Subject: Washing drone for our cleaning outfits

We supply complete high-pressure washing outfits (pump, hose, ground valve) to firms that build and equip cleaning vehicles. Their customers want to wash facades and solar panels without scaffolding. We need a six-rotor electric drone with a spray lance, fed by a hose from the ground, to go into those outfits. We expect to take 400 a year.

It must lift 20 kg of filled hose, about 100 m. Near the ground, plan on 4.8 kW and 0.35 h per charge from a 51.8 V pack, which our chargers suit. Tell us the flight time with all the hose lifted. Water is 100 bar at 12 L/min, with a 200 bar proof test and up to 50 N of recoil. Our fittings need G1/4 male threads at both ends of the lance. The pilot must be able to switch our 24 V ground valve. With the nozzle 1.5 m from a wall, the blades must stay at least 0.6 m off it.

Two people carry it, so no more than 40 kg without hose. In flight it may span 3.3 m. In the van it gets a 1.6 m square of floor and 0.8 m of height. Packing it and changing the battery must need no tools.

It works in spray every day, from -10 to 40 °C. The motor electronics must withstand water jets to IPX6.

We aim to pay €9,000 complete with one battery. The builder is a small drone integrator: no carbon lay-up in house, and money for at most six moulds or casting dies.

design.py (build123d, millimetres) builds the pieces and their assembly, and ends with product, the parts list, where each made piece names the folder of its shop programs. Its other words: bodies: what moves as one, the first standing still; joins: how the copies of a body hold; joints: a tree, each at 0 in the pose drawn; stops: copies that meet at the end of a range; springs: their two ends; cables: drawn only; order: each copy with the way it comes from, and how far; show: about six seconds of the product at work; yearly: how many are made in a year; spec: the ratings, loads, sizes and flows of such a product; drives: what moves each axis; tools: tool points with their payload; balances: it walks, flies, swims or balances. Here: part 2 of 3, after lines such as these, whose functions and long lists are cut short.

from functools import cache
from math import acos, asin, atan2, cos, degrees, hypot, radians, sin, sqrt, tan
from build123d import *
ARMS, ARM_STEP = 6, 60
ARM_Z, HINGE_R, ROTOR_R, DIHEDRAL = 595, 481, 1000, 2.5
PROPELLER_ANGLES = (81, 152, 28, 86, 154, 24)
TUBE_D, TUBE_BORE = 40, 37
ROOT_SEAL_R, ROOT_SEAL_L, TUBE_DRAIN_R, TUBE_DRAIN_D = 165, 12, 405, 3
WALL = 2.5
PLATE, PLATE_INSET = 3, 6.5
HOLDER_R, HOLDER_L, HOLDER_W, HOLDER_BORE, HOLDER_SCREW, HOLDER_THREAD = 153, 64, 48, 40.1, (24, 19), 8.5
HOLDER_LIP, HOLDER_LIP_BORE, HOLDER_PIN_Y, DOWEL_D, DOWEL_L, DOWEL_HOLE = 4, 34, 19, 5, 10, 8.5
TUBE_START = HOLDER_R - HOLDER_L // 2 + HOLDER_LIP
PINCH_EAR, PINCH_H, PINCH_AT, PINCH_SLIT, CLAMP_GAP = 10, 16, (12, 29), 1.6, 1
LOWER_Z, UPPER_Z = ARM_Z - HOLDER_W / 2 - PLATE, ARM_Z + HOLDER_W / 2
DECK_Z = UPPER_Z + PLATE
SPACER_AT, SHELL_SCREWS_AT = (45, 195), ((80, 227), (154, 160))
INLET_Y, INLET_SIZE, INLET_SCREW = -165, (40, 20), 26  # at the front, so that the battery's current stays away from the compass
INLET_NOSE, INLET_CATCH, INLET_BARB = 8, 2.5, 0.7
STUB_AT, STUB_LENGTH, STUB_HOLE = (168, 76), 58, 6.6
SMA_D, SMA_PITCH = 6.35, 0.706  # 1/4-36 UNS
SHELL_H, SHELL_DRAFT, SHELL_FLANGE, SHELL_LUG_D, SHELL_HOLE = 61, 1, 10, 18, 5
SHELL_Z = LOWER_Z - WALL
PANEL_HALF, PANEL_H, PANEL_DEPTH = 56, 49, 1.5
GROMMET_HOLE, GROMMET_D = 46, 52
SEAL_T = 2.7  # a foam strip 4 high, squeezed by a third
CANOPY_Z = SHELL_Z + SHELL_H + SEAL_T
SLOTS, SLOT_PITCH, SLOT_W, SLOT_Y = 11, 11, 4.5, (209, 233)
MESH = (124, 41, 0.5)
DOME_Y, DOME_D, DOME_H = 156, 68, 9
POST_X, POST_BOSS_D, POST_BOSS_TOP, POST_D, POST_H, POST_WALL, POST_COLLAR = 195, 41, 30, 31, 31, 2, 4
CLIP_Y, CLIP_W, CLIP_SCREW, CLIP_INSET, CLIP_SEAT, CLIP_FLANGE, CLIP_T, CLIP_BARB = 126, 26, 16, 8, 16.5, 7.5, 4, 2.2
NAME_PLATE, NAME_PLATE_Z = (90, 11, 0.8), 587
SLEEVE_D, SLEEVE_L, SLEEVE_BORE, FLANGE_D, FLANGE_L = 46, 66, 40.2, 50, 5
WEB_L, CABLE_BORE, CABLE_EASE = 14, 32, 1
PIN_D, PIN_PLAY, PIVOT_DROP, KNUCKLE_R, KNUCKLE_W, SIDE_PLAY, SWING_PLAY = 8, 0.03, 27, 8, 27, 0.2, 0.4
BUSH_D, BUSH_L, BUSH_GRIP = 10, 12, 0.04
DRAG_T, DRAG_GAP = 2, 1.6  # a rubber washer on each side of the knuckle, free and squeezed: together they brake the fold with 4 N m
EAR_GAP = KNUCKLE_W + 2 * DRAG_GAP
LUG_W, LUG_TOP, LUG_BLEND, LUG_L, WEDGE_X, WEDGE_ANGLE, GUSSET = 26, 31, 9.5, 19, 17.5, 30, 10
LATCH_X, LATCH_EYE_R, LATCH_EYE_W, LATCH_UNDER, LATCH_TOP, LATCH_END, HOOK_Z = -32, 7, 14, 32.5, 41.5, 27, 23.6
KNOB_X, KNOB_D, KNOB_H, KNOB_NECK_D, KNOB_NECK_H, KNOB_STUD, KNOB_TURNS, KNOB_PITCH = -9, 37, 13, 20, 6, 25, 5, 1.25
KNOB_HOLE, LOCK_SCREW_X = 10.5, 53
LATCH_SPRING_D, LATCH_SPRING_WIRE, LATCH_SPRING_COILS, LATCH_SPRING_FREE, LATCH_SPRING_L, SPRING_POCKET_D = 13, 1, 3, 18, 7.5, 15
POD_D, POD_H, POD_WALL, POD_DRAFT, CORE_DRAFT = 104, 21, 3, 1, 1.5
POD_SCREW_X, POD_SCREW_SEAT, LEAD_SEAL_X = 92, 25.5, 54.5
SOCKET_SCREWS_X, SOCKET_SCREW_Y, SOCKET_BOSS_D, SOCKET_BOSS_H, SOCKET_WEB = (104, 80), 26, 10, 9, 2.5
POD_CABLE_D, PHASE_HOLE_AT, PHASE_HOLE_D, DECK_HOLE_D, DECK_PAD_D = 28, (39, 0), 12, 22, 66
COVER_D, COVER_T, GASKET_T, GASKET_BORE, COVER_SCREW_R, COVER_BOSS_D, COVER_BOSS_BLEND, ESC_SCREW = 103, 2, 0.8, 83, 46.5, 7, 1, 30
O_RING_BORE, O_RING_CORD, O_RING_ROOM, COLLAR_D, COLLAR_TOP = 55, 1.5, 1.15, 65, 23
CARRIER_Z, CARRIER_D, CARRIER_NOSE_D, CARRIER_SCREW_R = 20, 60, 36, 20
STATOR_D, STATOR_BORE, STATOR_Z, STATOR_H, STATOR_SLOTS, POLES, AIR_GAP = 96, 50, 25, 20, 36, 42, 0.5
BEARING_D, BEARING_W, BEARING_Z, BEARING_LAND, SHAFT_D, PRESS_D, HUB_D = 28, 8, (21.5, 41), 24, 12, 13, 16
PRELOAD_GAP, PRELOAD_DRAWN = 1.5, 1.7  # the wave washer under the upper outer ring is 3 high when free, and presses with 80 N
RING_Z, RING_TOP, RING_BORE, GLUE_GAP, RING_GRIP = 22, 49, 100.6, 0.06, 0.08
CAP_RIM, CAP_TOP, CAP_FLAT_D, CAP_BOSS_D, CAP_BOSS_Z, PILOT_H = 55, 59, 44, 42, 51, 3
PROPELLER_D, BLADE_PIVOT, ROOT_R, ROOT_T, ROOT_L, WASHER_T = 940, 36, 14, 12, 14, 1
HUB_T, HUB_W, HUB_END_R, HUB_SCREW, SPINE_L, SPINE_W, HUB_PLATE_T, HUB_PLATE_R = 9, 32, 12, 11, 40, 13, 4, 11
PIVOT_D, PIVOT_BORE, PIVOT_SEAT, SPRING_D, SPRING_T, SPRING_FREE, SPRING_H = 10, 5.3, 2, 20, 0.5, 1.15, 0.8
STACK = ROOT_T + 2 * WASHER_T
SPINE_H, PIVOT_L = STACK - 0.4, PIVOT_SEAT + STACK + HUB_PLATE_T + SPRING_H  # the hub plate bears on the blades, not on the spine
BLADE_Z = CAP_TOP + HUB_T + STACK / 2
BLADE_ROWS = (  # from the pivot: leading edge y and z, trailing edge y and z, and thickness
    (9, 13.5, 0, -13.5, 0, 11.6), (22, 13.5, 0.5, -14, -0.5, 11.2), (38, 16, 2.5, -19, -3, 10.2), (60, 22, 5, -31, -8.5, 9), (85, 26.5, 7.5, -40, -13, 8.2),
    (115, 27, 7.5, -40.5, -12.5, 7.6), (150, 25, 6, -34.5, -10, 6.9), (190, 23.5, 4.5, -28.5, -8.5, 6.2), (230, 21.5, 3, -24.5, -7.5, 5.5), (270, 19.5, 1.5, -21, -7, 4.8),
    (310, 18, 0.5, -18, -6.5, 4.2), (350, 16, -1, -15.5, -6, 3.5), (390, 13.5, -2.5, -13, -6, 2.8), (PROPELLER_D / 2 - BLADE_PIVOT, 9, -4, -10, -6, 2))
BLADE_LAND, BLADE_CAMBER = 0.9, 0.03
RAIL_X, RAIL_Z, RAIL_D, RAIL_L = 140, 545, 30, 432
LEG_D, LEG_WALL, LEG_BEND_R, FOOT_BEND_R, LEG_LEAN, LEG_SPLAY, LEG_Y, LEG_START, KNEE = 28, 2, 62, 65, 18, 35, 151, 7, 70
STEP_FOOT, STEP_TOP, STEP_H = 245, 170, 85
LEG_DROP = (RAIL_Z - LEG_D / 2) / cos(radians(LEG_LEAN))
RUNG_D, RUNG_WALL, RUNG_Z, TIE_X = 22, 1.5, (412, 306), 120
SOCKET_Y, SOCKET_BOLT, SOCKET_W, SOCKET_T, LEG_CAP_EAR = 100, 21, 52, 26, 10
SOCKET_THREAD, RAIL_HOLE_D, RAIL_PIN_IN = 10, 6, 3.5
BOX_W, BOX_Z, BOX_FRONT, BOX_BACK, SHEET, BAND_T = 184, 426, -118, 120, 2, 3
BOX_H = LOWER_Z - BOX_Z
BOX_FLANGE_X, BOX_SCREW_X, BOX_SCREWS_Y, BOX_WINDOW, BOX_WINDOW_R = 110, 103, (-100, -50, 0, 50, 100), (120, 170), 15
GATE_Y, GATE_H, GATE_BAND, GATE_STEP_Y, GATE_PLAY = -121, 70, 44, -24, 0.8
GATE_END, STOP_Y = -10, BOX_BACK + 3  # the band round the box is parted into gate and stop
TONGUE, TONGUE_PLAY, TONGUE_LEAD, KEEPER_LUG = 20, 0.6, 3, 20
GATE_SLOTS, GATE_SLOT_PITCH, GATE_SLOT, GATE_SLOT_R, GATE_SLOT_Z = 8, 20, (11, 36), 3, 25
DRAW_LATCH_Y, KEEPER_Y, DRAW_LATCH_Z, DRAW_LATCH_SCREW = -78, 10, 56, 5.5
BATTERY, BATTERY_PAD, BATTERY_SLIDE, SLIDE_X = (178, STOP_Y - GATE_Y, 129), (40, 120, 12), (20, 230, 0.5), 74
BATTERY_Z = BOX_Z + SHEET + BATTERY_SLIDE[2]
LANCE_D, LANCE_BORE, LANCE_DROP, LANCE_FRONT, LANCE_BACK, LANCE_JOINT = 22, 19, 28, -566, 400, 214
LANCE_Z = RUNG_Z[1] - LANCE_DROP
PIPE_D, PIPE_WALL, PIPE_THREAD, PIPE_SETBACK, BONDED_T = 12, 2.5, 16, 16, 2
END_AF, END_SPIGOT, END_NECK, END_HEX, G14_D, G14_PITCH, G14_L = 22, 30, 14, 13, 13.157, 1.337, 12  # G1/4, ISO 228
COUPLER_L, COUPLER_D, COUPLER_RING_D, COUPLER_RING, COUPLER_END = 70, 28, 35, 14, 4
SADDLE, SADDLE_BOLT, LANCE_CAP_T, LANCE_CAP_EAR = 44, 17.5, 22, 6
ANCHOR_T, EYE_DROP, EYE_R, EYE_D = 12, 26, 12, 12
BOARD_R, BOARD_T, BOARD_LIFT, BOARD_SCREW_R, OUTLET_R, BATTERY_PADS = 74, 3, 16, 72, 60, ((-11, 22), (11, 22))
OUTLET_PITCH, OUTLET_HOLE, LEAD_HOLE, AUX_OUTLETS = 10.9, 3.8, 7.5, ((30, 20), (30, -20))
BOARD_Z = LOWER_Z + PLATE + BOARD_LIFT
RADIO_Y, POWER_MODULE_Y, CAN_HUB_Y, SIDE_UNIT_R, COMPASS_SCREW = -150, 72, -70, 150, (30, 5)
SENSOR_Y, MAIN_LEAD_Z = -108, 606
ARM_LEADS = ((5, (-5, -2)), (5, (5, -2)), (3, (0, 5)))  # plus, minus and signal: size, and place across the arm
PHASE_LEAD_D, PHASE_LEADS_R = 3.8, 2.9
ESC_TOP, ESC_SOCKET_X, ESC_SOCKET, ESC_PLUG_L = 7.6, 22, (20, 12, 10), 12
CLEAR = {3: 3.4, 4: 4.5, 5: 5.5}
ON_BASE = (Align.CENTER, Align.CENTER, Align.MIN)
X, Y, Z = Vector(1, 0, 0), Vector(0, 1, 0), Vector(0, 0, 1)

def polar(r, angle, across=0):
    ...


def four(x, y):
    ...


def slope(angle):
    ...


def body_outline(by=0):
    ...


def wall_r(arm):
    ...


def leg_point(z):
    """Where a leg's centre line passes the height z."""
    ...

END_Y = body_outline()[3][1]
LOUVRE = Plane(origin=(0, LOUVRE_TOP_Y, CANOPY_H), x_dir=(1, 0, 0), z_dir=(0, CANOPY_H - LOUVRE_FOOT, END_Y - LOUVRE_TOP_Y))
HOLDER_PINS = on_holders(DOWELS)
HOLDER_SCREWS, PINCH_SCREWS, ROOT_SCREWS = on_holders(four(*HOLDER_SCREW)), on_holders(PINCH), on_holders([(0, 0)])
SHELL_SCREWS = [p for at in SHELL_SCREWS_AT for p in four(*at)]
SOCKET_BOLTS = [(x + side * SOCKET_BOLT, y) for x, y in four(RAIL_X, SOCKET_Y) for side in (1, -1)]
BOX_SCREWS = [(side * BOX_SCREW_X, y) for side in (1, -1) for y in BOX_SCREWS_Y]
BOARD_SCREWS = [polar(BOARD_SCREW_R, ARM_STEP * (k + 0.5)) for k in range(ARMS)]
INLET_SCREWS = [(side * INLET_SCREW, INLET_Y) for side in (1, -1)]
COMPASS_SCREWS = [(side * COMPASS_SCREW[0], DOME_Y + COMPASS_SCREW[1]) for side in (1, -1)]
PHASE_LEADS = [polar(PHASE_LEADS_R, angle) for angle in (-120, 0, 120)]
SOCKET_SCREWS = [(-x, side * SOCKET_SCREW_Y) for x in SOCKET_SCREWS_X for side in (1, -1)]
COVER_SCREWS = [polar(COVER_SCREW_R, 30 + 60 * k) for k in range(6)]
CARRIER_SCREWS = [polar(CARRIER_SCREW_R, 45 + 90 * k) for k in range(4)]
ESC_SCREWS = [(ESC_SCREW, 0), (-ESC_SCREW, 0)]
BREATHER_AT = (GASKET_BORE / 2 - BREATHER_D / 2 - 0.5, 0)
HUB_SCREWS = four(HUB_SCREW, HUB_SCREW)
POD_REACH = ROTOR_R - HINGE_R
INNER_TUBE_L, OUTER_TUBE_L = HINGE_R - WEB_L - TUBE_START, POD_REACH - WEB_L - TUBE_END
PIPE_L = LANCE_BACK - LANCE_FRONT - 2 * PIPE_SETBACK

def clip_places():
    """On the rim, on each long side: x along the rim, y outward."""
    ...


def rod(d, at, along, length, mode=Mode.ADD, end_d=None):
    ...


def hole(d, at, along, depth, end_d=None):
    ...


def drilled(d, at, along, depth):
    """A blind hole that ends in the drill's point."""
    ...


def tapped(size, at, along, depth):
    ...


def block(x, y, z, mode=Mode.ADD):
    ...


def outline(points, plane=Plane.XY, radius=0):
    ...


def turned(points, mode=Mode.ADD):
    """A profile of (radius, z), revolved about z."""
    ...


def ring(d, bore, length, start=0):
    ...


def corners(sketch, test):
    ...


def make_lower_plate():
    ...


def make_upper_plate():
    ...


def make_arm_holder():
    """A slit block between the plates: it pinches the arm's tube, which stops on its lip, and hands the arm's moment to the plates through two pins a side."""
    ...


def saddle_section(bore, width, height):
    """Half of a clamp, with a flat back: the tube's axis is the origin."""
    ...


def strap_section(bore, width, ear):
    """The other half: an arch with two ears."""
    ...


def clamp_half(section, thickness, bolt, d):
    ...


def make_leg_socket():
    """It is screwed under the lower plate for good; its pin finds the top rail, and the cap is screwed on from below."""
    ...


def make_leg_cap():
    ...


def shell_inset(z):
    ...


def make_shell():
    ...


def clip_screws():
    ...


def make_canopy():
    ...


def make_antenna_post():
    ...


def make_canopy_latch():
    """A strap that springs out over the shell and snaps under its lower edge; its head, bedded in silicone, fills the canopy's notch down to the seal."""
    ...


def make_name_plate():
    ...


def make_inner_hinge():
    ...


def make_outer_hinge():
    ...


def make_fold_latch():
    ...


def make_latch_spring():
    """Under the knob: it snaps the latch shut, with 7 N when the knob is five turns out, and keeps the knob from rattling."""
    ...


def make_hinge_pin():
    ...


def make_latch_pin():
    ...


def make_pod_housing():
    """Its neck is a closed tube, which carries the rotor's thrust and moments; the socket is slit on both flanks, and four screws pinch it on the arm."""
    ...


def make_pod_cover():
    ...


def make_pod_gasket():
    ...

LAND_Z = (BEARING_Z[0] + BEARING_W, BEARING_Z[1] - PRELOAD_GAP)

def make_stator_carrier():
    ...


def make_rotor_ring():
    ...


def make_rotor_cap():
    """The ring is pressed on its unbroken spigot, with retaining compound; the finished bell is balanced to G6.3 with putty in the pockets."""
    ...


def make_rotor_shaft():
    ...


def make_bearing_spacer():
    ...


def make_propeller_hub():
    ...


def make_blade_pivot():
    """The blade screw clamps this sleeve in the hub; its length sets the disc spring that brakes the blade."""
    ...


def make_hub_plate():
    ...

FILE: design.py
def blade_line(row, hand, side):
    """Points from the leading to the trailing edge: the back (1), the face (-1) or the camber line (0)."""
    x, lead_y, lead_z, trail_y, trail_z, thick = row
    full = max(0, 1 - (x - BLADE_ROWS[0][0]) / 70)  # the shank is oval, the blade an aerofoil
    points = []
    for u in (0, 0.05, 0.15, 0.3, 0.5, 0.7, 0.85, 0.95, 1):
        form = full * 2 * sqrt(u * (1 - u)) + (1 - full) * 2.6 * sqrt(u) * (1 - u)
        camber = (1 - full) * BLADE_CAMBER * (lead_y - trail_y) * 4 * u * (1 - u)
        points.append(Vector(x, hand * (lead_y + (trail_y - lead_y) * u), lead_z + (trail_z - lead_z) * u + camber + side * (BLADE_LAND + (thick - BLADE_LAND) * form) / 2))
    return points


def blade_curve(points):
    return Edge.make_spline(points, parameters=[0, 0.1, 0.21, 0.34, 0.5, 0.66, 0.79, 0.9, 1])


def blade_section(row, hand):
    back, face = blade_line(row, hand, 1), blade_line(row, hand, -1)
    return Face(Wire([blade_curve(back), Edge.make_line(back[-1], face[-1]), blade_curve(face[::-1]), Edge.make_line(face[0], back[0])]))


def blade(hand):
    """Solid carbon-filled nylon with a bronze bush in the eye. The motor's maker sells the blades in pairs, matched by moment."""
    with BuildPart() as part:
        with BuildSketch() as root:
            Circle(ROOT_R)
            Rectangle(ROOT_L, 2 * ROOT_R, align=(Align.MIN, Align.CENTER))
            fillet(corners(root, lambda x, y: x > ROOT_L - 0.1), 2)
        extrude(amount=ROOT_T / 2, both=True, taper=2)
        loft([blade_section(row, hand) for row in BLADE_ROWS])
        hole(PIVOT_D + 0.05, (0, 0, -ROOT_T / 2), Z, ROOT_T)
    return part.part


def make_ccw_blade():
    return blade(1)


def make_cw_blade():
    return blade(-1)


# ---------------------------------------------------------------- landing gear
def leg_corners():
    """The leg frame's centre line in its own plane: x along the skid, y up to the top rail's axis."""
    half = [(LEG_Y, -LEG_START), (LEG_Y, -KNEE), (LEG_Y + (LEG_DROP - KNEE) * slope(LEG_SPLAY), -LEG_DROP), (STEP_FOOT, -LEG_DROP), (STEP_TOP, STEP_H - LEG_DROP)]
    return half + [(-x, y) for x, y in reversed(half)]


LEG_RADII = [LEG_BEND_R, FOOT_BEND_R] + 4 * [LEG_BEND_R] + [FOOT_BEND_R, LEG_BEND_R]


def make_leg_frame():
    with BuildPart() as part:
        with BuildLine() as path:
            FilletPolyline(*leg_corners(), radius=LEG_RADII)
        with BuildSketch(Plane(origin=leg_corners()[0], z_dir=-Y)):
            Circle(LEG_D / 2)
            Circle(LEG_D / 2 - LEG_WALL, mode=Mode.SUBTRACT)
        sweep(path=path.wire())
        hole(RAIL_D, (-RAIL_L / 2, 0, 0), X, RAIL_L)
    return part.part


def make_top_rail():
    with BuildPart() as part:
        add(ring(RAIL_D, RAIL_D - 2 * LEG_WALL, RAIL_L, -RAIL_L / 2))
        for side in (1, -1):  # for the sockets' pins
            hole(RAIL_HOLE_D, Z * (side * SOCKET_Y), X, RAIL_D)
    return part.part


RUNG_SKEW = degrees(asin(sin(radians(LEG_LEAN)) * cos(radians(LEG_SPLAY))))
RUNG_SETBACK, TIE_SETBACK = 9.5, 4.5  # the saw cuts, from the axis of the tube that is met


def notched_tube(half, setback, mate_d, skew):
    """A tube along x between two others, which lean by skew."""
    with BuildPart() as part:
        rod(RUNG_D, (-half, 0, 0), X, 2 * half)
        hole(RUNG_D - 2 * RUNG_WALL, (-half, 0, 0), X, 2 * half)
        for side in (1, -1):
            along = Vector(-side * slope(skew), 0, 1).normalized()
            split(bisect_by=Plane(origin=(side * (half - setback), 0, 0), z_dir=(side, 0, slope(skew))), keep=Keep.BOTTOM)
            hole(mate_d, X * (side * half) - along * 30, along, 60)
    return part.part


def make_upper_rung():
    return notched_tube(leg_point(RUNG_Z[0])[0], RUNG_SETBACK, LEG_D, RUNG_SKEW)


def make_lower_rung():
    return notched_tube(leg_point(RUNG_Z[1])[0], RUNG_SETBACK, LEG_D, RUNG_SKEW)


def make_tie_rail():
    return notched_tube(leg_point(RUNG_Z[0])[1], TIE_SETBACK, RUNG_D, 0)


# ---------------------------------------------------------------- battery box
def bent_strip(line, thickness, plane):
    """The section of a sheet, along its middle line; the bends' inner radius is its thickness."""
    with BuildSketch() as sketch:
        with BuildLine():
            FilletPolyline(*line, radius=1.5 * thickness)
        trace(line_width=thickness)
    return plane * sketch.sketch


KEEPER_SCREWS = [(KEEPER_Y, DRAW_LATCH_Z + side * DRAW_LATCH_SCREW) for side in (1, -1)]
DRAW_LATCH_SCREWS = [(DRAW_LATCH_Y, z) for _, z in KEEPER_SCREWS]
STOP_END, NOTCH_H = GATE_END + 2, TONGUE + 2 * TONGUE_PLAY


def notch_outline():
    """Along the box and up: the stop's notch, with its flared mouth."""
    side = [(STOP_END, NOTCH_H / 2 + TONGUE_LEAD), (STOP_END + TONGUE_LEAD, NOTCH_H / 2), (STOP_END + TONGUE, NOTCH_H / 2)]
    return [(y, GATE_BAND / 2 + z) for y, z in side] + [(y, GATE_BAND / 2 - z) for y, z in reversed(side)]


def gate_end():
    """Along the box and up: the end of the gate's arm, with its chamfered tongue."""
    tip, low, high = GATE_END + TONGUE, (GATE_BAND - TONGUE) / 2, (GATE_BAND + TONGUE) / 2
    return [(GATE_END, 0), (GATE_END, low), (tip - TONGUE_LEAD, low), (tip, low + TONGUE_LEAD), (tip, high - TONGUE_LEAD), (tip - TONGUE_LEAD, high), (GATE_END, high),
            (GATE_END, GATE_BAND), (GATE_STEP_Y, GATE_BAND), (GATE_STEP_Y, GATE_H)]


def make_battery_carrier():
    x, low, high = (BOX_W - SHEET) / 2, SHEET / 2, BOX_H - SHEET / 2
    with BuildPart() as part:
        hat = [(-BOX_FLANGE_X, high), (-x, high), (-x, low), (x, low), (x, high), (BOX_FLANGE_X, high)]
        extrude(bent_strip(hat, SHEET, Plane.XZ.offset(-BOX_FRONT)), BOX_BACK - BOX_FRONT, dir=Y)
        with BuildSketch():
            RectangleRounded(*BOX_WINDOW, BOX_WINDOW_R)
        extrude(amount=SHEET, mode=Mode.SUBTRACT)
        with Locations(*BOX_SCREWS):
            Hole(CLEAR[3] / 2)
        for y, z in KEEPER_SCREWS:  # room for the screws' tips
            hole(CLEAR[4], (-BOX_W, y, z), X, 2 * BOX_W)
    return part.part


def make_battery_stop():
    x, back = (BOX_W + BAND_T) / 2, STOP_Y + BAND_T / 2
    with BuildPart() as part:
        extrude(bent_strip([(-x, STOP_END), (-x, back), (x, back), (x, STOP_END)], BAND_T, Plane.XY), GATE_H, dir=Z)
        block((-BOX_W, BOX_W), (KEEPER_LUG, back + BAND_T), (GATE_BAND, GATE_H), Mode.SUBTRACT)
        extrude(outline(notch_outline(), Plane.YZ), BOX_W, both=True, mode=Mode.SUBTRACT)
        for y, z in KEEPER_SCREWS:
            hole(3, (-BOX_W, y, z), X, 2 * BOX_W)
    return part.part


def make_battery_gate():
    """The draw latches pull it against the battery; a tongue at each end rests in the stop."""
    x, front, tip = BOX_W / 2 + GATE_PLAY + BAND_T / 2, GATE_Y - BAND_T / 2, GATE_END + TONGUE
    with BuildPart() as part:
        extrude(bent_strip([(-x, tip), (-x, front), (x, front), (x, tip)], BAND_T, Plane.XY), GATE_H, dir=Z)
        extrude(outline(gate_end() + [(tip + 1, GATE_H), (tip + 1, 0)], Plane.YZ), BOX_W, both=True, mode=Mode.SUBTRACT)
        with BuildSketch(Plane.XZ.offset(-GATE_Y)):
            with Locations((0, GATE_SLOT_Z)):
                with GridLocations(GATE_SLOT_PITCH, 0, GATE_SLOTS, 1):
                    RectangleRounded(*GATE_SLOT, GATE_SLOT_R)
        extrude(amount=BAND_T, mode=Mode.SUBTRACT)
        for y, z in DRAW_LATCH_SCREWS:
            hole(3, (-BOX_W, y, z), X, 2 * BOX_W)
    return part.part


# ---------------------------------------------------------------- lance
def make_lance_pipe():
    return ring(PIPE_D, PIPE_D - 2 * PIPE_WALL, PIPE_L)


END_THREAD, END_DRILL, END_RELIEF = 16, 20, (11, 2.5)
END_SHOULDER = END_NECK + END_HEX
FITTING_Z = END_SHOULDER + BONDED_T


def make_lance_end():
    """It screws on the pipe, with anaerobic thread sealant, and clamps the carbon tube; z = 0 is the tube's end."""
    spigot, relief, tip = LANCE_BORE / 2 - 0.1, END_SHOULDER + END_RELIEF[1], END_SHOULDER + G14_L
    with BuildPart() as part:
        turned([(0, -END_SPIGOT), (spigot - 0.5, -END_SPIGOT), (spigot, 0.5 - END_SPIGOT), (spigot, 0), (END_AF / 2 - 0.2, 0), (END_AF / 2 - 0.2, END_NECK), (0, END_NECK)])
        with BuildSketch(Plane.XY.offset(END_NECK)):
            RegularPolygon(END_AF / 2, 6, major_radius=False)
        extrude(amount=END_HEX)
        turned([(0, END_SHOULDER), (END_RELIEF[0] / 2, END_SHOULDER), (END_RELIEF[0] / 2, relief), (G14_D / 2, relief), (G14_D / 2, tip - 1), (G14_D / 2 - 1, tip), (0, tip)])
        hole(PIPE_D - 2 * PIPE_WALL, (0, 0, -END_SPIGOT), Z, END_SPIGOT + tip)
        drilled(PIPE_D - 1, (0, 0, -END_SPIGOT), Z, END_DRILL)
        hole(PIPE_D, (0, 0, -END_SPIGOT), Z, END_THREAD)
    return part.part


COUPLER_BORE = LANCE_D + 0.2


def make_lance_coupler():
    r, big, end = COUPLER_D / 2, COUPLER_RING_D / 2, COUPLER_L / 2
    step = end - COUPLER_END
    half = [(r, step - COUPLER_RING), (big, step - COUPLER_RING), (big, step), (r, step), (r, end), (COUPLER_BORE / 2, end)]
    with BuildPart() as part:
        turned(half + [(x, -z) for x, z in reversed(half)])
    return part.part


SADDLE_THREAD = 9


def lance_saddle_section():
    return Rot(0, 0, 180) * saddle_section(RUNG_D, SADDLE, LANCE_DROP - CLAMP_GAP / 2)


def make_lance_saddle():
    """It lies between the rung, whose axis is x, and the lance below."""
    with BuildPart() as part:
        extrude(Plane.YZ * lance_saddle_section(), SADDLE / 2, both=True)
        hole(LANCE_D, (0, -SADDLE, -LANCE_DROP), Y, 2 * SADDLE)
        for side in (1, -1):
            tapped(4, (0, side * SADDLE_BOLT, -CLAMP_GAP / 2), -Z, SADDLE_THREAD)
            tapped(4, (side * SADDLE_BOLT, 0, CLAMP_GAP / 2 - LANCE_DROP), Z, SADDLE_THREAD)
    return part.part


def make_lance_cap():
    return clamp_half(strap_section(LANCE_D, SADDLE, LANCE_CAP_EAR), LANCE_CAP_T, SADDLE_BOLT, CLEAR[4])


def anchor_outline():
    """Across the lance, whose axis is the origin."""
    y, z = polar(EYE_R, -45)
    side = [(y, z - EYE_DROP), (SADDLE / 2, z - EYE_DROP + SADDLE / 2 - y), (SADDLE / 2, -CLAMP_GAP / 2)]
    with BuildSketch() as sketch:
        Polygon(*side, *[(-u, v) for u, v in reversed(side)], align=None)
        with Locations((0, -EYE_DROP)):
            Circle(EYE_R)
    return sketch.sketch


def make_hose_anchor():
    """Clamped on the lance under the centre of mass. The ground hose hangs in its eye by its cable grip, so that the hose tail and the fittings carry only water."""
    with BuildPart() as part:
        extrude(Plane.YZ * anchor_outline(), ANCHOR_T / 2, both=True)
        hole(LANCE_D, X * -ANCHOR_T, X, 2 * ANCHOR_T)
        hole(EYE_D, (-ANCHOR_T, 0, -EYE_DROP), X, 2 * ANCHOR_T)
        for side in (1, -1):
            hole(EYE_D + 2, (side * ANCHOR_T / 2, 0, -EYE_DROP), X * -side, 1, EYE_D)
            tapped(4, (0, side * SADDLE_BOLT, -CLAMP_GAP / 2), -Z, SADDLE_THREAD)
    return part.part


# ---------------------------------------------------------------- distribution board
def board_corners():
    return [polar(BOARD_R, ARM_STEP * k, side * 36) for k in range(ARMS) for side in (-1, 1)]


def make_distribution_board():
    with BuildPart() as part:
        extrude(outline(board_corners()), BOARD_T)
        with Locations(*BOARD_SCREWS):
            Hole(1.6)
        with Locations(*BATTERY_PADS):
            Hole(LEAD_HOLE / 2)
        with Locations(*[polar(OUTLET_R, ARM_STEP * k, side * OUTLET_PITCH / 2) for k in range(ARMS) for side in (1, -1)]):
            Hole(OUTLET_HOLE / 2)
    return part.part


# ---------------------------------------------------------------- bought parts
def hex_socket(af, top, depth):
    with BuildPart() as key:
        with BuildSketch(Plane.XY.offset(top)):
            RegularPolygon(af / 2, 6, major_radius=False)
        extrude(amount=-depth)
    add(key.part, mode=Mode.SUBTRACT)


def shank(d, length):
    return [(0, -length), (d / 2 - 0.12 * d, -length), (d / 2, 0.12 * d - length), (d / 2, 0)]


@cache
def cap_screw(d, length):  # ISO 4762
    head, key = {3: (5.5, 2.5), 4: (7, 3), 5: (8.5, 4)}[d]
    with BuildPart() as part:
        turned(shank(d, length) + [(head / 2, 0), (head / 2, 0.9 * d), (0.45 * head, d), (0, d)])
        hex_socket(key, d, 0.55 * d)
    return part.part


@cache
def button_screw(d, length):  # ISO 7380
    head, key = {3: (5.7, 2), 4: (7.6, 2.5), 5: (9.5, 3)}[d]
    with BuildPart() as part:
        turned(shank(d, length) + [(head / 2, 0), (head / 2, 0.08 * d), (0.45 * head, 0.22 * d), (0.2 * head, 0.55 * d), (0, 0.55 * d)])
        hex_socket(key, 0.55 * d, 0.35 * d)
    return part.part


def make_tapping_screw():  # ST2.9 x 9.5
    with BuildPart() as part:
        turned([(0, -9.5), (0.3, -9.5), (1.45, -7.2), (1.45, 0), (2.75, 0), (2.75, 1.4), (1.8, 2.4), (0, 2.4)])
        block((-1.4, 1.4), (-0.35, 0.35), (1.1, 2.4), Mode.SUBTRACT)
        block((-0.35, 0.35), (-1.4, 1.4), (1.1, 2.4), Mode.SUBTRACT)
    return part.part


def thin_nut(af, height, d):
    with BuildPart() as part:
        with BuildSketch():
            RegularPolygon(af / 2, 6, major_radius=False)
        extrude(amount=height)
        Hole(d / 2)
    return part.part


def hex_pillar(af, length, size, stud=0):
    with BuildPart() as part:
        with BuildSketch():
            RegularPolygon(af / 2, 6, major_radius=False)
        extrude(amount=length)
        hole(size, (0, 0, length), -Z, 10)
        if stud:
            rod(size, (0, 0, 0), -Z, stud)
        else:
            hole(size, (0, 0, 0), Z, 10)
    return part.part


def make_blade_spring():  # DIN 2093 C 20 at its free height; as fitted it presses with 220 N
    bore = PIVOT_D / 2 + 0.1
    with BuildPart() as part:
        turned([(SPRING_D / 2, 0), (SPRING_D / 2, SPRING_T), (bore, SPRING_FREE), (bore, SPRING_FREE - SPRING_T)])
    return part.part


def make_preload_washer():
    """Three waves."""
    t, r, wide = 0.3, BEARING_D / 2 - 1.5, 2.4
    with BuildPart() as part:
        for start in (0, 180):
            turns = [start + 15 * i for i in range(13)]
            places = [Rot(0, 0, a) * Pos(r, 0, t / 2 + (PRELOAD_DRAWN - t) * sin(radians(1.5 * a)) ** 2) * Plane.XZ.location for a in turns]
            loft([place * outline(four(wide / 2, t / 2)) for place in places])
    return part.part


def make_o_ring():
    with BuildPart() as part:
        Torus((O_RING_BORE + O_RING_CORD) / 2, O_RING_CORD / 2)
    return part.part


INNER_TUBE_HOLES = [(4.1, HOLDER_R - TUBE_START, 1), (3.1, HINGE_R - LOCK_SCREW_X - TUBE_START, 1), (TUBE_DRAIN_D, TUBE_DRAIN_R - TUBE_START, -1)]
OUTER_TUBE_HOLES = [(3.1, LOCK_SCREW_X - WEB_L, 1), (4.1, POD_REACH - POD_SCREW_X - WEB_L, -1)]


def arm_tube(length, holes):
    """Its maker cuts it, and drills it in a jig from the ends that seat: each hole has a size, a place, and the top (1) or the underside (-1)."""
    with BuildPart() as part:
        rod(TUBE_D, (0, 0, 0), X, length)
        hole(TUBE_BORE, (0, 0, 0), X, length)
        for d, x, side in holes:
            hole(d, (x, 0, 0), Z * side, TUBE_D)
    return part.part


def cable_seal(seat, length, leads, grip=1.4):
    """A rubber plug that its seat squeezes by the grip all round, and that is tight on each lead."""
    r = seat / 2 + grip
    with BuildPart() as part:
        turned([(0, 0), (r, 0), (r, length - 0.05 * seat), (seat / 2 - 0.2, length), (0, length)])
        for d, (x, y) in leads:
            hole(d - 0.4, (x, y, 0), Z, length)
    return part.part


def make_louvre_mesh():
    with BuildPart() as part:
        Box(*MESH, align=(Align.CENTER, Align.CENTER, Align.MAX))
    return part.part


def make_lock_knob():
    top = KNOB_NECK_H + KNOB_H
    with BuildPart() as part:
        turned(shank(8, KNOB_STUD) + [(KNOB_NECK_D / 2, 0), (KNOB_NECK_D / 2, KNOB_NECK_H), (KNOB_D / 2 - 2, KNOB_NECK_H), (KNOB_D / 2, KNOB_NECK_H + 2),
                                      (KNOB_D / 2, top - 3), (KNOB_D / 2 - 4, top), (6, top), (5, top - 1.5), (0, top - 1.5)])
        with BuildSketch(Plane.XY.offset(KNOB_NECK_H)):
            with PolarLocations(KNOB_D / 2 + 2, 12):
                Circle(3)
        extrude(amount=KNOB_H, mode=Mode.SUBTRACT)
    return part.part


def make_arm_grommet():
    r, groove, lip = TUBE_D / 2 - 0.5, GROMMET_HOLE / 2, GROMMET_D / 2
    with BuildPart() as part:
        turned([(r, -WALL - 2.2), (lip - 1, -WALL - 2.2), (lip, -WALL - 0.4), (groove, -WALL - 0.4), (groove, 0.4), (lip, 0.4), (lip, 2.5), (lip - 2, 4.5), (r, 4.5)])
    return part.part


def make_cable_gland():
    with BuildPart() as part:
        add(Pos(0, 0, -10) * thin_nut(11, 10, 4))
        turned([(1.8, -14), (3.5, -14), (5.4, -10), (4, -10), (4, 8), (1.8, 8)])
    return part.part


def make_canopy_seal():
    with BuildPart() as part:
        extrude(outline(body_outline(0.1)), SEAL_T)
        extrude(outline(body_outline(WALL)), SEAL_T, mode=Mode.SUBTRACT)
    return part.part


def make_rail_plug():
    r, bore = RAIL_D / 2, RAIL_D / 2 - LEG_WALL
    with BuildPart() as part:
        turned([(r - 4, -14), *(p for z in (-14, -10, -6) for p in ((bore - 0.3, z), (bore + 0.4, z + 2), (bore - 0.3, z + 2.5))), (bore - 0.3, 0), (r, 0), (r, 2), (r - 2, 4), (0, 4), (0, 0), (r - 4, 0)])
    return part.part


def make_stator():
    with BuildPart() as part:
        with BuildSketch(Plane.XY.offset(STATOR_Z)):
            Circle(STATOR_D / 2)
            with PolarLocations(STATOR_D / 2, STATOR_SLOTS):
                Rectangle(6, 2, mode=Mode.SUBTRACT)
            Circle(STATOR_BORE / 2, mode=Mode.SUBTRACT)
        extrude(amount=STATOR_H)
        with Locations((0, 0, STATOR_Z + STATOR_H / 2)):
            with PolarLocations(STATOR_D / 2 - 9, STATOR_SLOTS, 180 / STATOR_SLOTS):
                Box(11, 5.2, STATOR_H + 6)
    return part.part


def make_magnet_set():
    r = (RING_BORE - GLUE_GAP) / 2
    with BuildPart() as part:
        with BuildSketch(Plane.XY.offset(STATOR_Z)):
            Circle(r)
            Circle(STATOR_D / 2 + AIR_GAP, mode=Mode.SUBTRACT)
            with PolarLocations(r - 2.4, POLES):
                Rectangle(4, 1.2, mode=Mode.SUBTRACT)
        extrude(amount=STATOR_H)
    return part.part


def make_speed_controller():
    """It is bedded on the pod's cover in thermal silicone, which also shuts the holes of its screws."""
    with BuildPart() as part:
        rod(76, (0, 0, 0), Z, 6)  # heat plate, with the bridge potted in
        rod(72, (0, 0, 6), Z, ESC_TOP - 6)
        for y in (-8, 8):
            rod(12.5, (0, y, ESC_TOP), Z, 20)
        w, length, h = ESC_SOCKET
        for turn in (0, 180):  # the sockets for supply and signal, and for the phases
            with Locations(Rot(0, 0, turn) * Pos(ESC_SOCKET_X, length / 2, ESC_TOP)):
                Box(w + 2, length, h + 2, align=ON_BASE)
                with Locations((0, -1, 2)):
                    Box(w - 2, length - 2, h - 2, align=ON_BASE, mode=Mode.SUBTRACT)
        for x, y in ESC_SCREWS:
            hole(3, (x, y, 0), Z, 5.5)
    return part.part


def make_controller_plug():
    """The origin lies on the controller's top, under the socket's mouth."""
    w, length, h = ESC_SOCKET
    with BuildPart() as part:
        block((-w / 2, w / 2), (-ESC_PLUG_L, 0), (1, h + 1))
        block((0.98 - w / 2, w / 2 - 0.98), (0, length - 3), (1.98, h + 0.02))
    return part.part


def make_arm_plug():
    """An XT90 socket with the arm's plug in it; the origin lies between its pins."""
    with BuildPart() as part:
        extrude(outline([(-10.5, 0), (10.5, 0), (10.5, 7.5), (7.5, 10.5), (-10.5, 10.5)], Plane.YZ.offset(5)), 20)
        extrude(outline([(-10, 0.5), (10, 0.5), (10, 7.5), (7.5, 10), (-10, 10)], Plane.YZ.offset(25)), 14)
        for y in (-OUTLET_PITCH / 2, OUTLET_PITCH / 2):
            rod(OUTLET_HOLE - 0.2, (0, y, -BOARD_T - 1), Z, BOARD_T + 7.5)
            rod(3, (0, y, 4.5), X, 6)
    return part.part


def make_battery():
    w, length, h = BATTERY
    with BuildPart() as part:
        Box(w, length, h, align=ON_BASE)
        chamfer(part.edges(), 3)
        for z in (78, 104):  # the carrying handle
            block((-62, 62), (-length / 2, 10 - length / 2), (z, z + 14), Mode.SUBTRACT)
    return part.part


def make_battery_pad():
    """Free; the battery rides under its ramp and squeezes it by 1.5, with 45 N. The origin lies on its glued face."""
    w, length, h = BATTERY_PAD
    with BuildPart() as part:
        extrude(outline([(-length / 2, 0), (-length / 2, 5 - h), (25 - length / 2, -h), (length / 2, -h), (length / 2, 0)], Plane.YZ), w / 2, both=True)
    return part.part


def make_battery_slide():
    with BuildPart() as part:
        Box(*BATTERY_SLIDE, align=ON_BASE)
    return part.part


INLET_HALF = INLET_SIZE[0] / 2 - 0.3

def make_battery_socket():
    nose = -PLATE - INLET_NOSE
    with BuildPart() as part:
        with BuildSketch():
            RectangleRounded(2 * INLET_SCREW + 9, INLET_SIZE[1] + 6, 4)
            with Locations((INLET_SCREW, 0), (-INLET_SCREW, 0)):
                Circle(CLEAR[3] / 2, mode=Mode.SUBTRACT)
        extrude(amount=2)
        with BuildSketch(Plane.XY.offset(nose)):
            RectangleRounded(2 * INLET_HALF, INLET_SIZE[1] - 0.6, 3)
        extrude(amount=INLET_NOSE - nose)
        block((-17, 17), (-7, 7), (nose, 0), Mode.SUBTRACT)
        for side in (1, -1):  # the latches' notches
            block((side * (INLET_HALF - INLET_BARB - 0.1), side * INLET_SCREW), (-5.5, 5.5), (nose + INLET_CATCH, -PLATE - 1), Mode.SUBTRACT)
    return part.part


def make_battery_plug():
    """A latch on each side hooks square into the socket; finger and thumb squeeze their tails to free it."""
    x, barb = INLET_SIZE[0] / 2, INLET_HALF - INLET_BARB
    latch = [(x - 1, -9), (x + 2.5, -9), (x + 4, -20), (x + 6, -20), (x + 4.5, -8), (x + 2.2, 0), (x + 2.2, 6), (x + 0.4, 6), (barb, INLET_CATCH + 1), (barb, INLET_CATCH + 0.05),
             (x + 0.4, INLET_CATCH + 0.05), (x + 0.6, 0), (x + 2, -7), (x - 1, -7)]
    with BuildPart() as part:
        block((-17.02, 17.02), (-7.02, 7.02), (0, 10))
        with BuildSketch():
            RectangleRounded(*INLET_SIZE, 5)
        extrude(amount=-20)
        for side in (1, -1):
            extrude(outline([(side * u, v) for u, v in latch], Plane.XZ), 4.5, both=True)
    return part.part


def make_current_sensor():
    height = MAIN_LEAD_Z - LOWER_Z - PLATE
    with BuildPart() as part:
        block((-11, 11), (-8, 8), (0, height))
        rod(22, (0, -8, height), Y, 16)
        hole(12, (0, -8, height), Y, 16)
    return part.part


def make_draw_latch():
    """x runs toward the keeper from its screws."""
    reach = KEEPER_Y - DRAW_LATCH_Y - 10
    with BuildPart() as part:
        block((-5, 56), (-10, 10), (0, 2))
        extrude(outline([(5, 2), (56, 2), (56, 9), (50, 11), (40, 11), (36, 8), (5, 6)], Plane.XZ), 9, both=True)
        with BuildSketch(Plane.XY.offset(3)):
            with Locations((42, 0)):
                RectangleRounded(reach - 39, 26, 5, align=(Align.MIN, Align.CENTER))
            with Locations((45, 0)):
                RectangleRounded(reach - 45, 20, 2, align=(Align.MIN, Align.CENTER), mode=Mode.SUBTRACT)
        extrude(amount=3)
        with Locations((0, DRAW_LATCH_SCREW), (0, -DRAW_LATCH_SCREW)):
            Hole(CLEAR[3] / 2)
    return part.part


def make_latch_keeper():
    with BuildPart() as part:
        block((-16, 5), (-9.5, 9.5), (0, 2))
        extrude(outline([(-14, 2), (-10, 2), (-10, 7.3), (-7, 7.3), (-7, 9.5), (-14, 9.5)], Plane.XZ), 7, both=True)
        with Locations((0, DRAW_LATCH_SCREW), (0, -DRAW_LATCH_SCREW)):
            Hole(CLEAR[3] / 2)
    return part.part


def cased_unit(w, length, h, ports):
    with BuildPart() as part:
        with BuildSketch():
            RectangleRounded(w, length, 4)
        extrude(amount=h)
        chamfer(part.edges().group_by(Axis.Z)[-1], 1)
        with Locations((w / 2, 0, h / 2), (-w / 2, 0, h / 2)):
            with GridLocations(0, 12, 1, ports):
                Box(2, 9, 5, mode=Mode.SUBTRACT)
    return part.part


def make_radio():
    with BuildPart() as part:
        add(cased_unit(70, 56, 16, 3))
        block((-18, 18), (-18, 18), (16, 24))
        hole(33, (0, 0, 18), Z, 6)
        rod(13, (0, 0, 18), Z, 5)
        with Locations((0, 0, 18)):
            with PolarLocations(11, 7):
                Box(10, 1.5, 4, align=ON_BASE)
    return part.part


def make_gnss_antenna():
    with BuildPart() as part:
        turned([(0, -PLATE), (1.5, -PLATE), (1.5, 0), (7, 0), (7, 14), (9.5, 16), (9, 58), (6, 61), (0, 61)])
    return part.part


def make_compass():
    with BuildPart() as part:
        extrude(outline(four(COMPASS_SCREW[0] + 5, 10), radius=5), 3)
        turned([(0, 3), (7, 3), (4, 6), (4, 42), (25, 44), (25, 54), (21, 58), (0, 58)])
        for x, y in COMPASS_SCREWS:  # off the middle, so that it can only face forward
            hole(CLEAR[3], (x, y - DOME_Y, 0), Z, 3)
    return part.part


def make_stub_antenna():
    with BuildPart() as part:
        turned([(0, -STUB_LENGTH), (4.5, -STUB_LENGTH), (4.5, 5 - STUB_LENGTH), (3.5, 7 - STUB_LENGTH), (5, -40), (5, 0), (SMA_D / 2, 0), (SMA_D / 2, 10), (0, 10)])
    return part.part


def make_quick_coupling():
    with BuildPart() as part:
        turned([(G14_D / 2, 0), (10.5, 0), (10.5, 11), (12, 12), (12, 30), (11, 31), (9, 31), (9, 34), (5.9, 34), (5.9, 25), (5.5, 24), (5.9, 23), (5.9, 16), (3.5, 16), (3.5, G14_L), (G14_D / 2, G14_L)])
        with BuildSketch(Plane.XY.offset(15)):  # the sleeve's flutes
            with PolarLocations(12.4, 16):
                Circle(1.1)
        extrude(amount=13, mode=Mode.SUBTRACT)
    return part.part


def make_nozzle():
    with BuildPart() as part:
        turned([(3, 16), (5.85, 16), (5.85, 22.8), (5.3, 23.4), (5.3, 24.6), (5.85, 25.2), (5.85, 33), (2.5, 33), (0.7, 31), (0.7, 29), (3, 26)])
    return part.part


def make_hose_swivel():
    with BuildPart() as part:
        turned([(G14_D / 2, 0), (10.5, 0), (10.5, 16), (8, 17), (8, 22), (7, 23), (7, 42), (3.5, 42), (3.5, G14_L), (G14_D / 2, G14_L)])
    return part.part


def make_hose_plug():
    """Crimped on the hose tail's free end; the ground hose's coupling takes it."""
    with BuildPart() as part:
        turned([(3, 0), (7, 0), (7, 24), (5, 25), (5, 28), (7, 28), (7, 42), (6.2, 43), (6.2, 45), (7, 46), (7, 49), (5.5, 50), (5.5, 56), (3, 56)])
    return part.part


# ---------------------------------------------------------------- where things stand
def facing(at, way):
    """A place whose z points `way`."""
    return Plane(origin=at, z_dir=way).location


EACH = range(ARMS)
SIDES = (1, -1)
FLIP = Rot(180, 0, 0)
ARM = [Pos(0, 0, ARM_Z) * Rot(0, 0, ARM_STEP * k) for k in EACH]
HINGE = [arm * Pos(HINGE_R, 0, 0) for arm in ARM]
OUTER = [hinge * Pos(0, 0, -PIVOT_DROP) * Rot(0, -DIHEDRAL, 0) * Pos(0, 0, PIVOT_DROP) for hinge in HINGE]
POD = [outer * Pos(POD_REACH, 0, 0) for outer in OUTER]
ROTOR = [POD[k] * Rot(0, 0, PROPELLER_ANGLES[k] - ARM_STEP * k) for k in EACH]
BLADE = [[rotor * Rot(0, 0, turn) * Pos(BLADE_PIVOT, 0, BLADE_Z) for turn in (0, 180)] for rotor in ROTOR]
COVER_Z = -POD_H - GASKET_T - COVER_T
LEG = [Rot(0, 0, turn) * Pos(RAIL_X, 0, RAIL_Z) * Rot(0, -LEG_LEAN, 0) * Plane.YZ.location for turn in (0, 180)]
RUNG_ROLL = degrees(atan2(slope(LEG_SPLAY), cos(radians(LEG_LEAN))))
RUNG = [[Pos(0, side * leg_point(z)[1], z) * Rot(side * RUNG_ROLL, 0, 0) for side in SIDES] for z in RUNG_Z]
SADDLES = [Pos(0, side * leg_point(RUNG_Z[1])[1], RUNG_Z[1]) for side in SIDES]
LANCE_CAPS = [saddle * place for saddle in SADDLES for place in (Pos(0, 0, 0), Pos(0, 0, -LANCE_DROP) * FLIP * Rot(0, 0, 90))]
ANCHOR = Pos(0, 0, LANCE_Z) * Rot(0, 0, 90)
LANCE_CAPS.append(ANCHOR)
HOSE_PLUG = facing((-294, 880, 7), (0.1, 1, 0))
NOSE, TAIL = facing((0, LANCE_FRONT, LANCE_Z), -Y), facing((0, LANCE_BACK, LANCE_Z), Y)
GATE_X, STOP_X = BOX_W / 2 + GATE_PLAY + BAND_T, BOX_W / 2 + BAND_T
DRAW_LATCHES = [Plane((side * GATE_X, DRAW_LATCH_Y, BOX_Z + DRAW_LATCH_Z), Y, X * side).location for side in SIDES]
KEEPERS = [Plane((side * STOP_X, KEEPER_Y, BOX_Z + DRAW_LATCH_Z), Y, X * side).location for side in SIDES]
PIVOTS = [place * Pos(0, 0, -STACK / 2 - PIVOT_SEAT) for pair in BLADE for place in pair]
MESH_AT = Pos(0, (sum(SLOT_Y) / 2 - LOUVRE.offset(-WALL).origin.Y) / LOUVRE.y_dir.Y, -WALL)
MESHES = [Pos(0, 0, CANOPY_Z) * Rot(0, 0, turn) * LOUVRE.location * MESH_AT for turn in (0, 180)]
SIDE_UNITS = [Pos(*polar(SIDE_UNIT_R, angle), DECK_Z) * Rot(0, 0, angle) for angle in (150, -150)]
BOARD = Pos(0, 0, BOARD_Z) * Rot(0, 0, 180)
ESC_PLUGS = [Pos(0, 0, COVER_Z + COVER_T) * Rot(0, 0, turn) * Pos(ESC_SOCKET_X, 0, ESC_TOP) for turn in (0, 180)]

if __name__ == "__main__":
    arm_holder, leg_socket, leg_cap = make_arm_holder(), make_leg_socket(), make_leg_cap()
    leg_frame, top_rail, upper_rung, lower_rung, tie_rail = make_leg_frame(), make_top_rail(), make_upper_rung(), make_lower_rung(), make_tie_rail()
    antenna_post, canopy_latch = make_antenna_post(), make_canopy_latch()
    inner_hinge, outer_hinge, fold_latch, hinge_pin, latch_pin = make_inner_hinge(), make_outer_hinge(), make_fold_latch(), make_hinge_pin(), make_latch_pin()
    pod_housing, pod_cover, pod_gasket = make_pod_housing(), make_pod_cover(), make_pod_gasket()
    stator_carrier, rotor_ring, rotor_cap, rotor_shaft, bearing_spacer = make_stator_carrier(), make_rotor_ring(), make_rotor_cap(), make_rotor_shaft(), make_bearing_spacer()
    propeller_hub, hub_plate, blade_pivot, ccw_blade, cw_blade = make_propeller_hub(), make_hub_plate(), make_blade_pivot(), make_ccw_blade(), make_cw_blade()
    lance_end, lance_saddle, lance_cap = make_lance_end(), make_lance_saddle(), make_lance_cap()
    inner_tube, outer_tube = arm_tube(INNER_TUBE_L, INNER_TUBE_HOLES), arm_tube(OUTER_TUBE_L, OUTER_TUBE_HOLES)
    root_seal, latch_spring, drag_washer = cable_seal(TUBE_BORE, ROOT_SEAL_L, ARM_LEADS), make_latch_spring(), ring(2 * KNUCKLE_R, BUSH_D - 0.3, DRAG_T)
    spring_pin, pod_vent, o_ring, preload_washer = ring(DOWEL_D + 0.04, 3, DOWEL_L), ring(7, 0, 0.3), make_o_ring(), make_preload_washer()
    controller_plug, battery_slide = make_controller_plug(), make_battery_slide()
    tapping_screw, blade_spring, lock_knob, arm_grommet, rail_plug, louvre_mesh = make_tapping_screw(), make_blade_spring(), make_lock_knob(), make_arm_grommet(), make_rail_plug(), make_louvre_mesh()
    lead_seal, phase_seal = cable_seal(POD_CABLE_D, 9, ARM_LEADS), cable_seal(PHASE_HOLE_D, 6, [(PHASE_LEAD_D, at) for at in PHASE_LEADS], 0.6)
    antenna_nut, bonded_seal, pipe_spacer = thin_nut(8, 2, SMA_D), ring(20.6, 13.7, BONDED_T), ring(LANCE_BORE + 0.4, PIPE_D - 0.4, 10)
    stator, magnet_set, speed_controller, arm_plug = make_stator(), make_magnet_set(), make_speed_controller(), make_arm_plug()
    draw_latch, latch_keeper, gnss_antenna, stub_antenna = make_draw_latch(), make_latch_keeper(), make_gnss_antenna(), make_stub_antenna()
    plate_spacer, board_spacer = hex_pillar(8, HOLDER_W, 4), hex_pillar(5.5, BOARD_LIFT, 3, 5)
    washer, large_washer, bush, friction_washer = ring(9, 3.2, 0.8), ring(15, 5.3, 1.2), ring(BUSH_D + BUSH_GRIP, PIN_D + 0.04, BUSH_L), ring(2 * HUB_PLATE_R, PIVOT_D + 0.2, WASHER_T)
    inner_ring, outer_ring = ring(17.1, SHAFT_D, BEARING_W), ring(BEARING_D, 17.7, BEARING_W)  # 6001

    assembly = Compound(children=[
        Pos(0, 0, LOWER_Z) * make_lower_plate(),  # Lower plate-1
        Pos(0, 0, UPPER_Z) * make_upper_plate(),  # Upper plate-1
        *[arm * Pos(HOLDER_R, 0, 0) * arm_holder for arm in ARM],  # Arm holder
        *[Pos(x, y) * end * button_screw(5, 10) for end in (Pos(0, 0, LOWER_Z) * FLIP, Pos(0, 0, DECK_Z)) for x, y in HOLDER_SCREWS],  # Holder screw, thread lock
        *[Pos(x, y, z) * spring_pin for z in (LOWER_Z, DECK_Z - DOWEL_L) for x, y in HOLDER_PINS],  # Holder pin
        *[Pos(x, y, ARM_Z + PINCH_H / 2) * cap_screw(5, 16) for x, y in PINCH_SCREWS],  # Pinch screw, thread lock
        *[Pos(x, y, DECK_Z) * button_screw(4, 10) for x, y in ROOT_SCREWS],  # Root screw, thread lock
        *[Pos(x, y, LOWER_Z + PLATE) * plate_spacer for x, y in four(*SPACER_AT)],  # Plate spacer
        *[Pos(x, y) * end * button_screw(4, 10) for end in (Pos(0, 0, LOWER_Z) * FLIP, Pos(0, 0, DECK_Z)) for x, y in four(*SPACER_AT)],  # Spacer screw, thread lock
        Pos(0, 0, SHELL_Z) * make_shell(),  # Shell-1
        *[Pos(x, y, SHELL_Z) * FLIP * washer for x, y in SHELL_SCREWS],  # Shell washer
        *[Pos(x, y, SHELL_Z - 0.8) * FLIP * button_screw(3, 8) for x, y in SHELL_SCREWS],  # Shell screw, thread lock
        *[ARM[k] * facing((wall_r(k) - shell_inset(ARM_Z - SHELL_Z), 0, 0), X) * arm_grommet for k in EACH],  # Arm grommet
        Pos(0, PANEL_DEPTH + shell_inset(NAME_PLATE_Z - SHELL_Z) - END_Y, NAME_PLATE_Z) * Rot(90 + SHELL_DRAFT, 0, 0) * make_name_plate(),  # Name plate-1
        Pos(0, 0, CANOPY_Z - SEAL_T) * make_canopy_seal(),  # Canopy seal-1
        Pos(0, 0, CANOPY_Z) * make_canopy(),  # Canopy-1
        *[place * louvre_mesh for place in MESHES],  # Louvre mesh
        *[Pos(side * POST_X, 0, CANOPY_Z + POST_BOSS_TOP) * antenna_post for side in SIDES],  # Antenna post
        *[Pos(0, 0, CANOPY_Z) * place * canopy_latch for place in clip_places()],  # Canopy latch
        *[Pos(at + Z * (CANOPY_Z + CLIP_SEAT + 3)) * tapping_screw for at in clip_screws()],  # Canopy screw

        *[leg * leg_frame for leg in LEG],  # Leg frame
        *[Plane((side * RAIL_X, 0, RAIL_Z), Z, Y).location * top_rail for side in SIDES],  # Top rail
        *[place * upper_rung for place in RUNG[0]],  # Upper rung
        *[place * lower_rung for place in RUNG[1]],  # Lower rung
        *[Plane((side * TIE_X, 0, RUNG_Z[0]), Y, X).location * tie_rail for side in SIDES],  # Tie rail
        *[facing((x, y, RAIL_Z), Y * y) * rail_plug for x, y in four(RAIL_X, RAIL_L / 2)],  # Rail plug
        *[Pos(x, y, RAIL_Z) * Rot(0, 0, 90) * leg_socket for x, y in four(RAIL_X, SOCKET_Y)],  # Leg socket
        *[Pos(x, y, RAIL_Z + RAIL_D / 2 - RAIL_PIN_IN) * spring_pin for x, y in four(RAIL_X, SOCKET_Y)],  # Rail pin
        *[Pos(x, y, LOWER_Z + PLATE) * button_screw(5, 12) for x, y in SOCKET_BOLTS],  # Leg socket screw, thread lock
        *[Pos(x, y, RAIL_Z) * Rot(0, 0, 90) * FLIP * leg_cap for x, y in four(RAIL_X, SOCKET_Y)],  # Leg cap
        *[Pos(x, y, RAIL_Z - LEG_CAP_EAR - CLAMP_GAP / 2) * FLIP * cap_screw(5, 20) for x, y in SOCKET_BOLTS],  # Leg screw, thread lock

        *[arm * Pos(TUBE_START, 0, 0) * inner_tube for arm in ARM],  # Inner arm tube
        *[arm * Pos(ROOT_SEAL_R, 0, 0) * Plane.YZ.location * root_seal for arm in ARM],  # Root seal
        *[hinge * inner_hinge for hinge in HINGE],  # Inner hinge
        *[hinge * facing((0, side * (EAR_GAP / 2 - SIDE_PLAY), -PIVOT_DROP), Y * -side) * bush for hinge in HINGE for side in SIDES],  # Hinge bush
        *[hinge * facing((0, side * KNUCKLE_W / 2, -PIVOT_DROP), Y * side) * drag_washer for hinge in HINGE for side in SIDES],  # Drag washer
        *[hinge * fold_latch for hinge in HINGE],  # Fold latch
        *[hinge * facing((LATCH_X, -LUG_W / 2, LUG_TOP), Y) * latch_pin for hinge in HINGE],  # Latch pin
        *[hinge * facing((LATCH_X, side * LUG_W / 2, LUG_TOP), Y * side) * button_screw(5, 8) for hinge in HINGE for side in SIDES],  # Latch pin screw, thread lock
        *[hinge * Pos(KNOB_X, 0, LATCH_TOP - LATCH_SPRING_L) * latch_spring for hinge in HINGE],  # Latch spring
        *[hinge * Pos(KNOB_X, 0, LATCH_TOP) * lock_knob for hinge in HINGE],  # Lock knob
        *[outer * outer_hinge for outer in OUTER],  # Outer hinge
        *[outer * facing((0, -SLEEVE_D / 2, -PIVOT_DROP), Y) * hinge_pin for outer in OUTER],  # Hinge pin
        *[outer * facing((0, side * SLEEVE_D / 2, -PIVOT_DROP), Y * side) * button_screw(5, 8) for outer in OUTER for side in SIDES],  # Hinge pin screw, thread lock
        *[outer * Pos(WEB_L, 0, 0) * outer_tube for outer in OUTER],  # Outer arm tube
        *[half * Pos(x, 0, SLEEVE_D / 2) * button_screw(3, 5) for k in EACH for half, x in ((HINGE[k], -LOCK_SCREW_X), (OUTER[k], LOCK_SCREW_X))],  # Tube screw, thread lock

        *[pod * pod_housing for pod in POD],  # Pod housing
        *[pod * Pos(-LEAD_SEAL_X, 0, 0) * Plane.YZ.location * lead_seal for pod in POD],  # Lead seal
        *[pod * Pos(*PHASE_HOLE_AT, POD_H - 6) * phase_seal for pod in POD],  # Phase seal
        *[pod * Pos(-POD_SCREW_X, 0, -POD_SCREW_SEAT) * FLIP * button_screw(4, 8) for pod in POD],  # Pod screw, thread lock
        *[pod * Pos(x, y, SOCKET_BOSS_H) * cap_screw(4, 16) for pod in POD for x, y in SOCKET_SCREWS],  # Pod cap screw, thread lock
        *[pod * Pos(0, 0, COVER_Z) * pod_cover for pod in POD],  # Pod cover
        *[pod * Pos(*BREATHER_AT, COVER_Z) * FLIP * pod_vent for pod in POD],  # Pod vent
        *[pod * Pos(0, 0, COVER_Z + COVER_T) * pod_gasket for pod in POD],  # Pod gasket
        *[pod * Pos(x, y, COVER_Z) * FLIP * button_screw(3, 8) for pod in POD for x, y in COVER_SCREWS],  # Cover screw, thread lock
        *[pod * Pos(0, 0, COVER_Z + COVER_T) * speed_controller for pod in POD],  # Speed controller
        *[pod * Pos(x, y, COVER_Z) * FLIP * button_screw(3, 6) for pod in POD for x, y in ESC_SCREWS],  # Controller screw, thread lock
        *[pod * ESC_PLUGS[0] * controller_plug for pod in POD],  # Supply plug
        *[pod * ESC_PLUGS[1] * controller_plug for pod in POD],  # Phase plug
        *[pod * stator_carrier for pod in POD],  # Stator carrier
        *[pod * Pos(0, 0, CARRIER_Z + O_RING_ROOM / 2) * o_ring for pod in POD],  # Carrier O-ring
        *[pod * Pos(x, y, CARRIER_Z - POD_WALL) * FLIP * cap_screw(4, 10) for pod in POD for x, y in CARRIER_SCREWS],  # Motor screw, thread lock
        *[pod * stator for pod in POD],  # Stator
        *[pod * Pos(0, 0, z) * outer_ring for pod in POD for z in BEARING_Z],  # Bearing outer ring
        *[pod * Pos(0, 0, LAND_Z[1]) * preload_washer for pod in POD],  # Bearing wave washer
        *[pod * Pos(0, 0, z) * inner_ring for pod in POD for z in BEARING_Z],  # Bearing inner ring
        *[rotor * Pos(0, 0, BEARING_Z[0] + BEARING_W) * bearing_spacer for rotor in ROTOR],  # Bearing spacer
        *[rotor * rotor_shaft for rotor in ROTOR],  # Rotor shaft
        *[rotor * Pos(0, 0, BEARING_Z[0]) * FLIP * large_washer for rotor in ROTOR],  # Shaft washer
        *[rotor * Pos(0, 0, BEARING_Z[0] - 1.2) * FLIP * cap_screw(5, 12) for rotor in ROTOR],  # Shaft screw, thread lock
        *[rotor * rotor_cap for rotor in ROTOR],  # Rotor cap
        *[rotor * rotor_ring for rotor in ROTOR],  # Rotor ring
        *[rotor * magnet_set for rotor in ROTOR],  # Magnet set
        *[rotor * Pos(0, 0, CAP_TOP) * propeller_hub for rotor in ROTOR],  # Propeller hub
        *[rotor * Pos(x, y, CAP_TOP + HUB_T) * cap_screw(4, 16) for rotor in ROTOR for x, y in HUB_SCREWS],  # Hub screw, thread lock
        *[rotor * Pos(0, 0, BLADE_Z + STACK / 2) * hub_plate for rotor in ROTOR],  # Hub plate
        *[place * blade_pivot for place in PIVOTS],  # Blade pivot
        *[place * Pos(0, 0, PIVOT_L - SPRING_H) * blade_spring for place in PIVOTS],  # Blade spring
        *[place * Pos(0, 0, PIVOT_L) * large_washer for place in PIVOTS],  # Blade washer
        *[place * Pos(0, 0, PIVOT_L + 1.2) * button_screw(5, 30) for place in PIVOTS],  # Blade screw, thread lock
        *[place * Pos(0, 0, z) * friction_washer for pair in BLADE for place in pair for z in (-STACK / 2, ROOT_T / 2)],  # Friction washer
        *[place * ccw_blade for pair in BLADE[0::2] for place in pair],  # Propeller blade CCW
        *[place * cw_blade for pair in BLADE[1::2] for place in pair],  # Propeller blade CW

        Pos(0, 0, BOX_Z) * make_battery_carrier(),  # Battery carrier-1
        Pos(0, 0, BOX_Z) * make_battery_stop(),  # Battery stop-1
        *[Pos(x, y, LOWER_Z - SHEET) * FLIP * button_screw(3, 6) for x, y in BOX_SCREWS],  # Carrier screw, thread lock
        *[Pos(side * SLIDE_X, (BOX_FRONT + BOX_BACK) / 2, BOX_Z + SHEET) * battery_slide for side in SIDES],  # Battery slide
        Pos(0, GATE_Y + BATTERY[1] / 2, BATTERY_Z) * make_battery(),  # Battery-1
        Pos(0, 0, LOWER_Z) * make_battery_pad(),  # Battery pad-1
        Pos(0, 0, BOX_Z) * make_battery_gate(),  # Battery gate-1
        *[place * draw_latch for place in DRAW_LATCHES],  # Draw latch
        *[place * latch_keeper for place in KEEPERS],  # Latch keeper
        *[place * Pos(0, side * DRAW_LATCH_SCREW, 2) * button_screw(3, 5) for place in DRAW_LATCHES + KEEPERS for side in SIDES],  # Draw latch screw, thread lock
        Pos(0, INLET_Y, LOWER_Z + PLATE) * make_battery_socket(),  # Battery socket-1
        *[Pos(x, y, LOWER_Z + PLATE + 2) * button_screw(3, 6) for x, y in INLET_SCREWS],  # Socket screw, thread lock
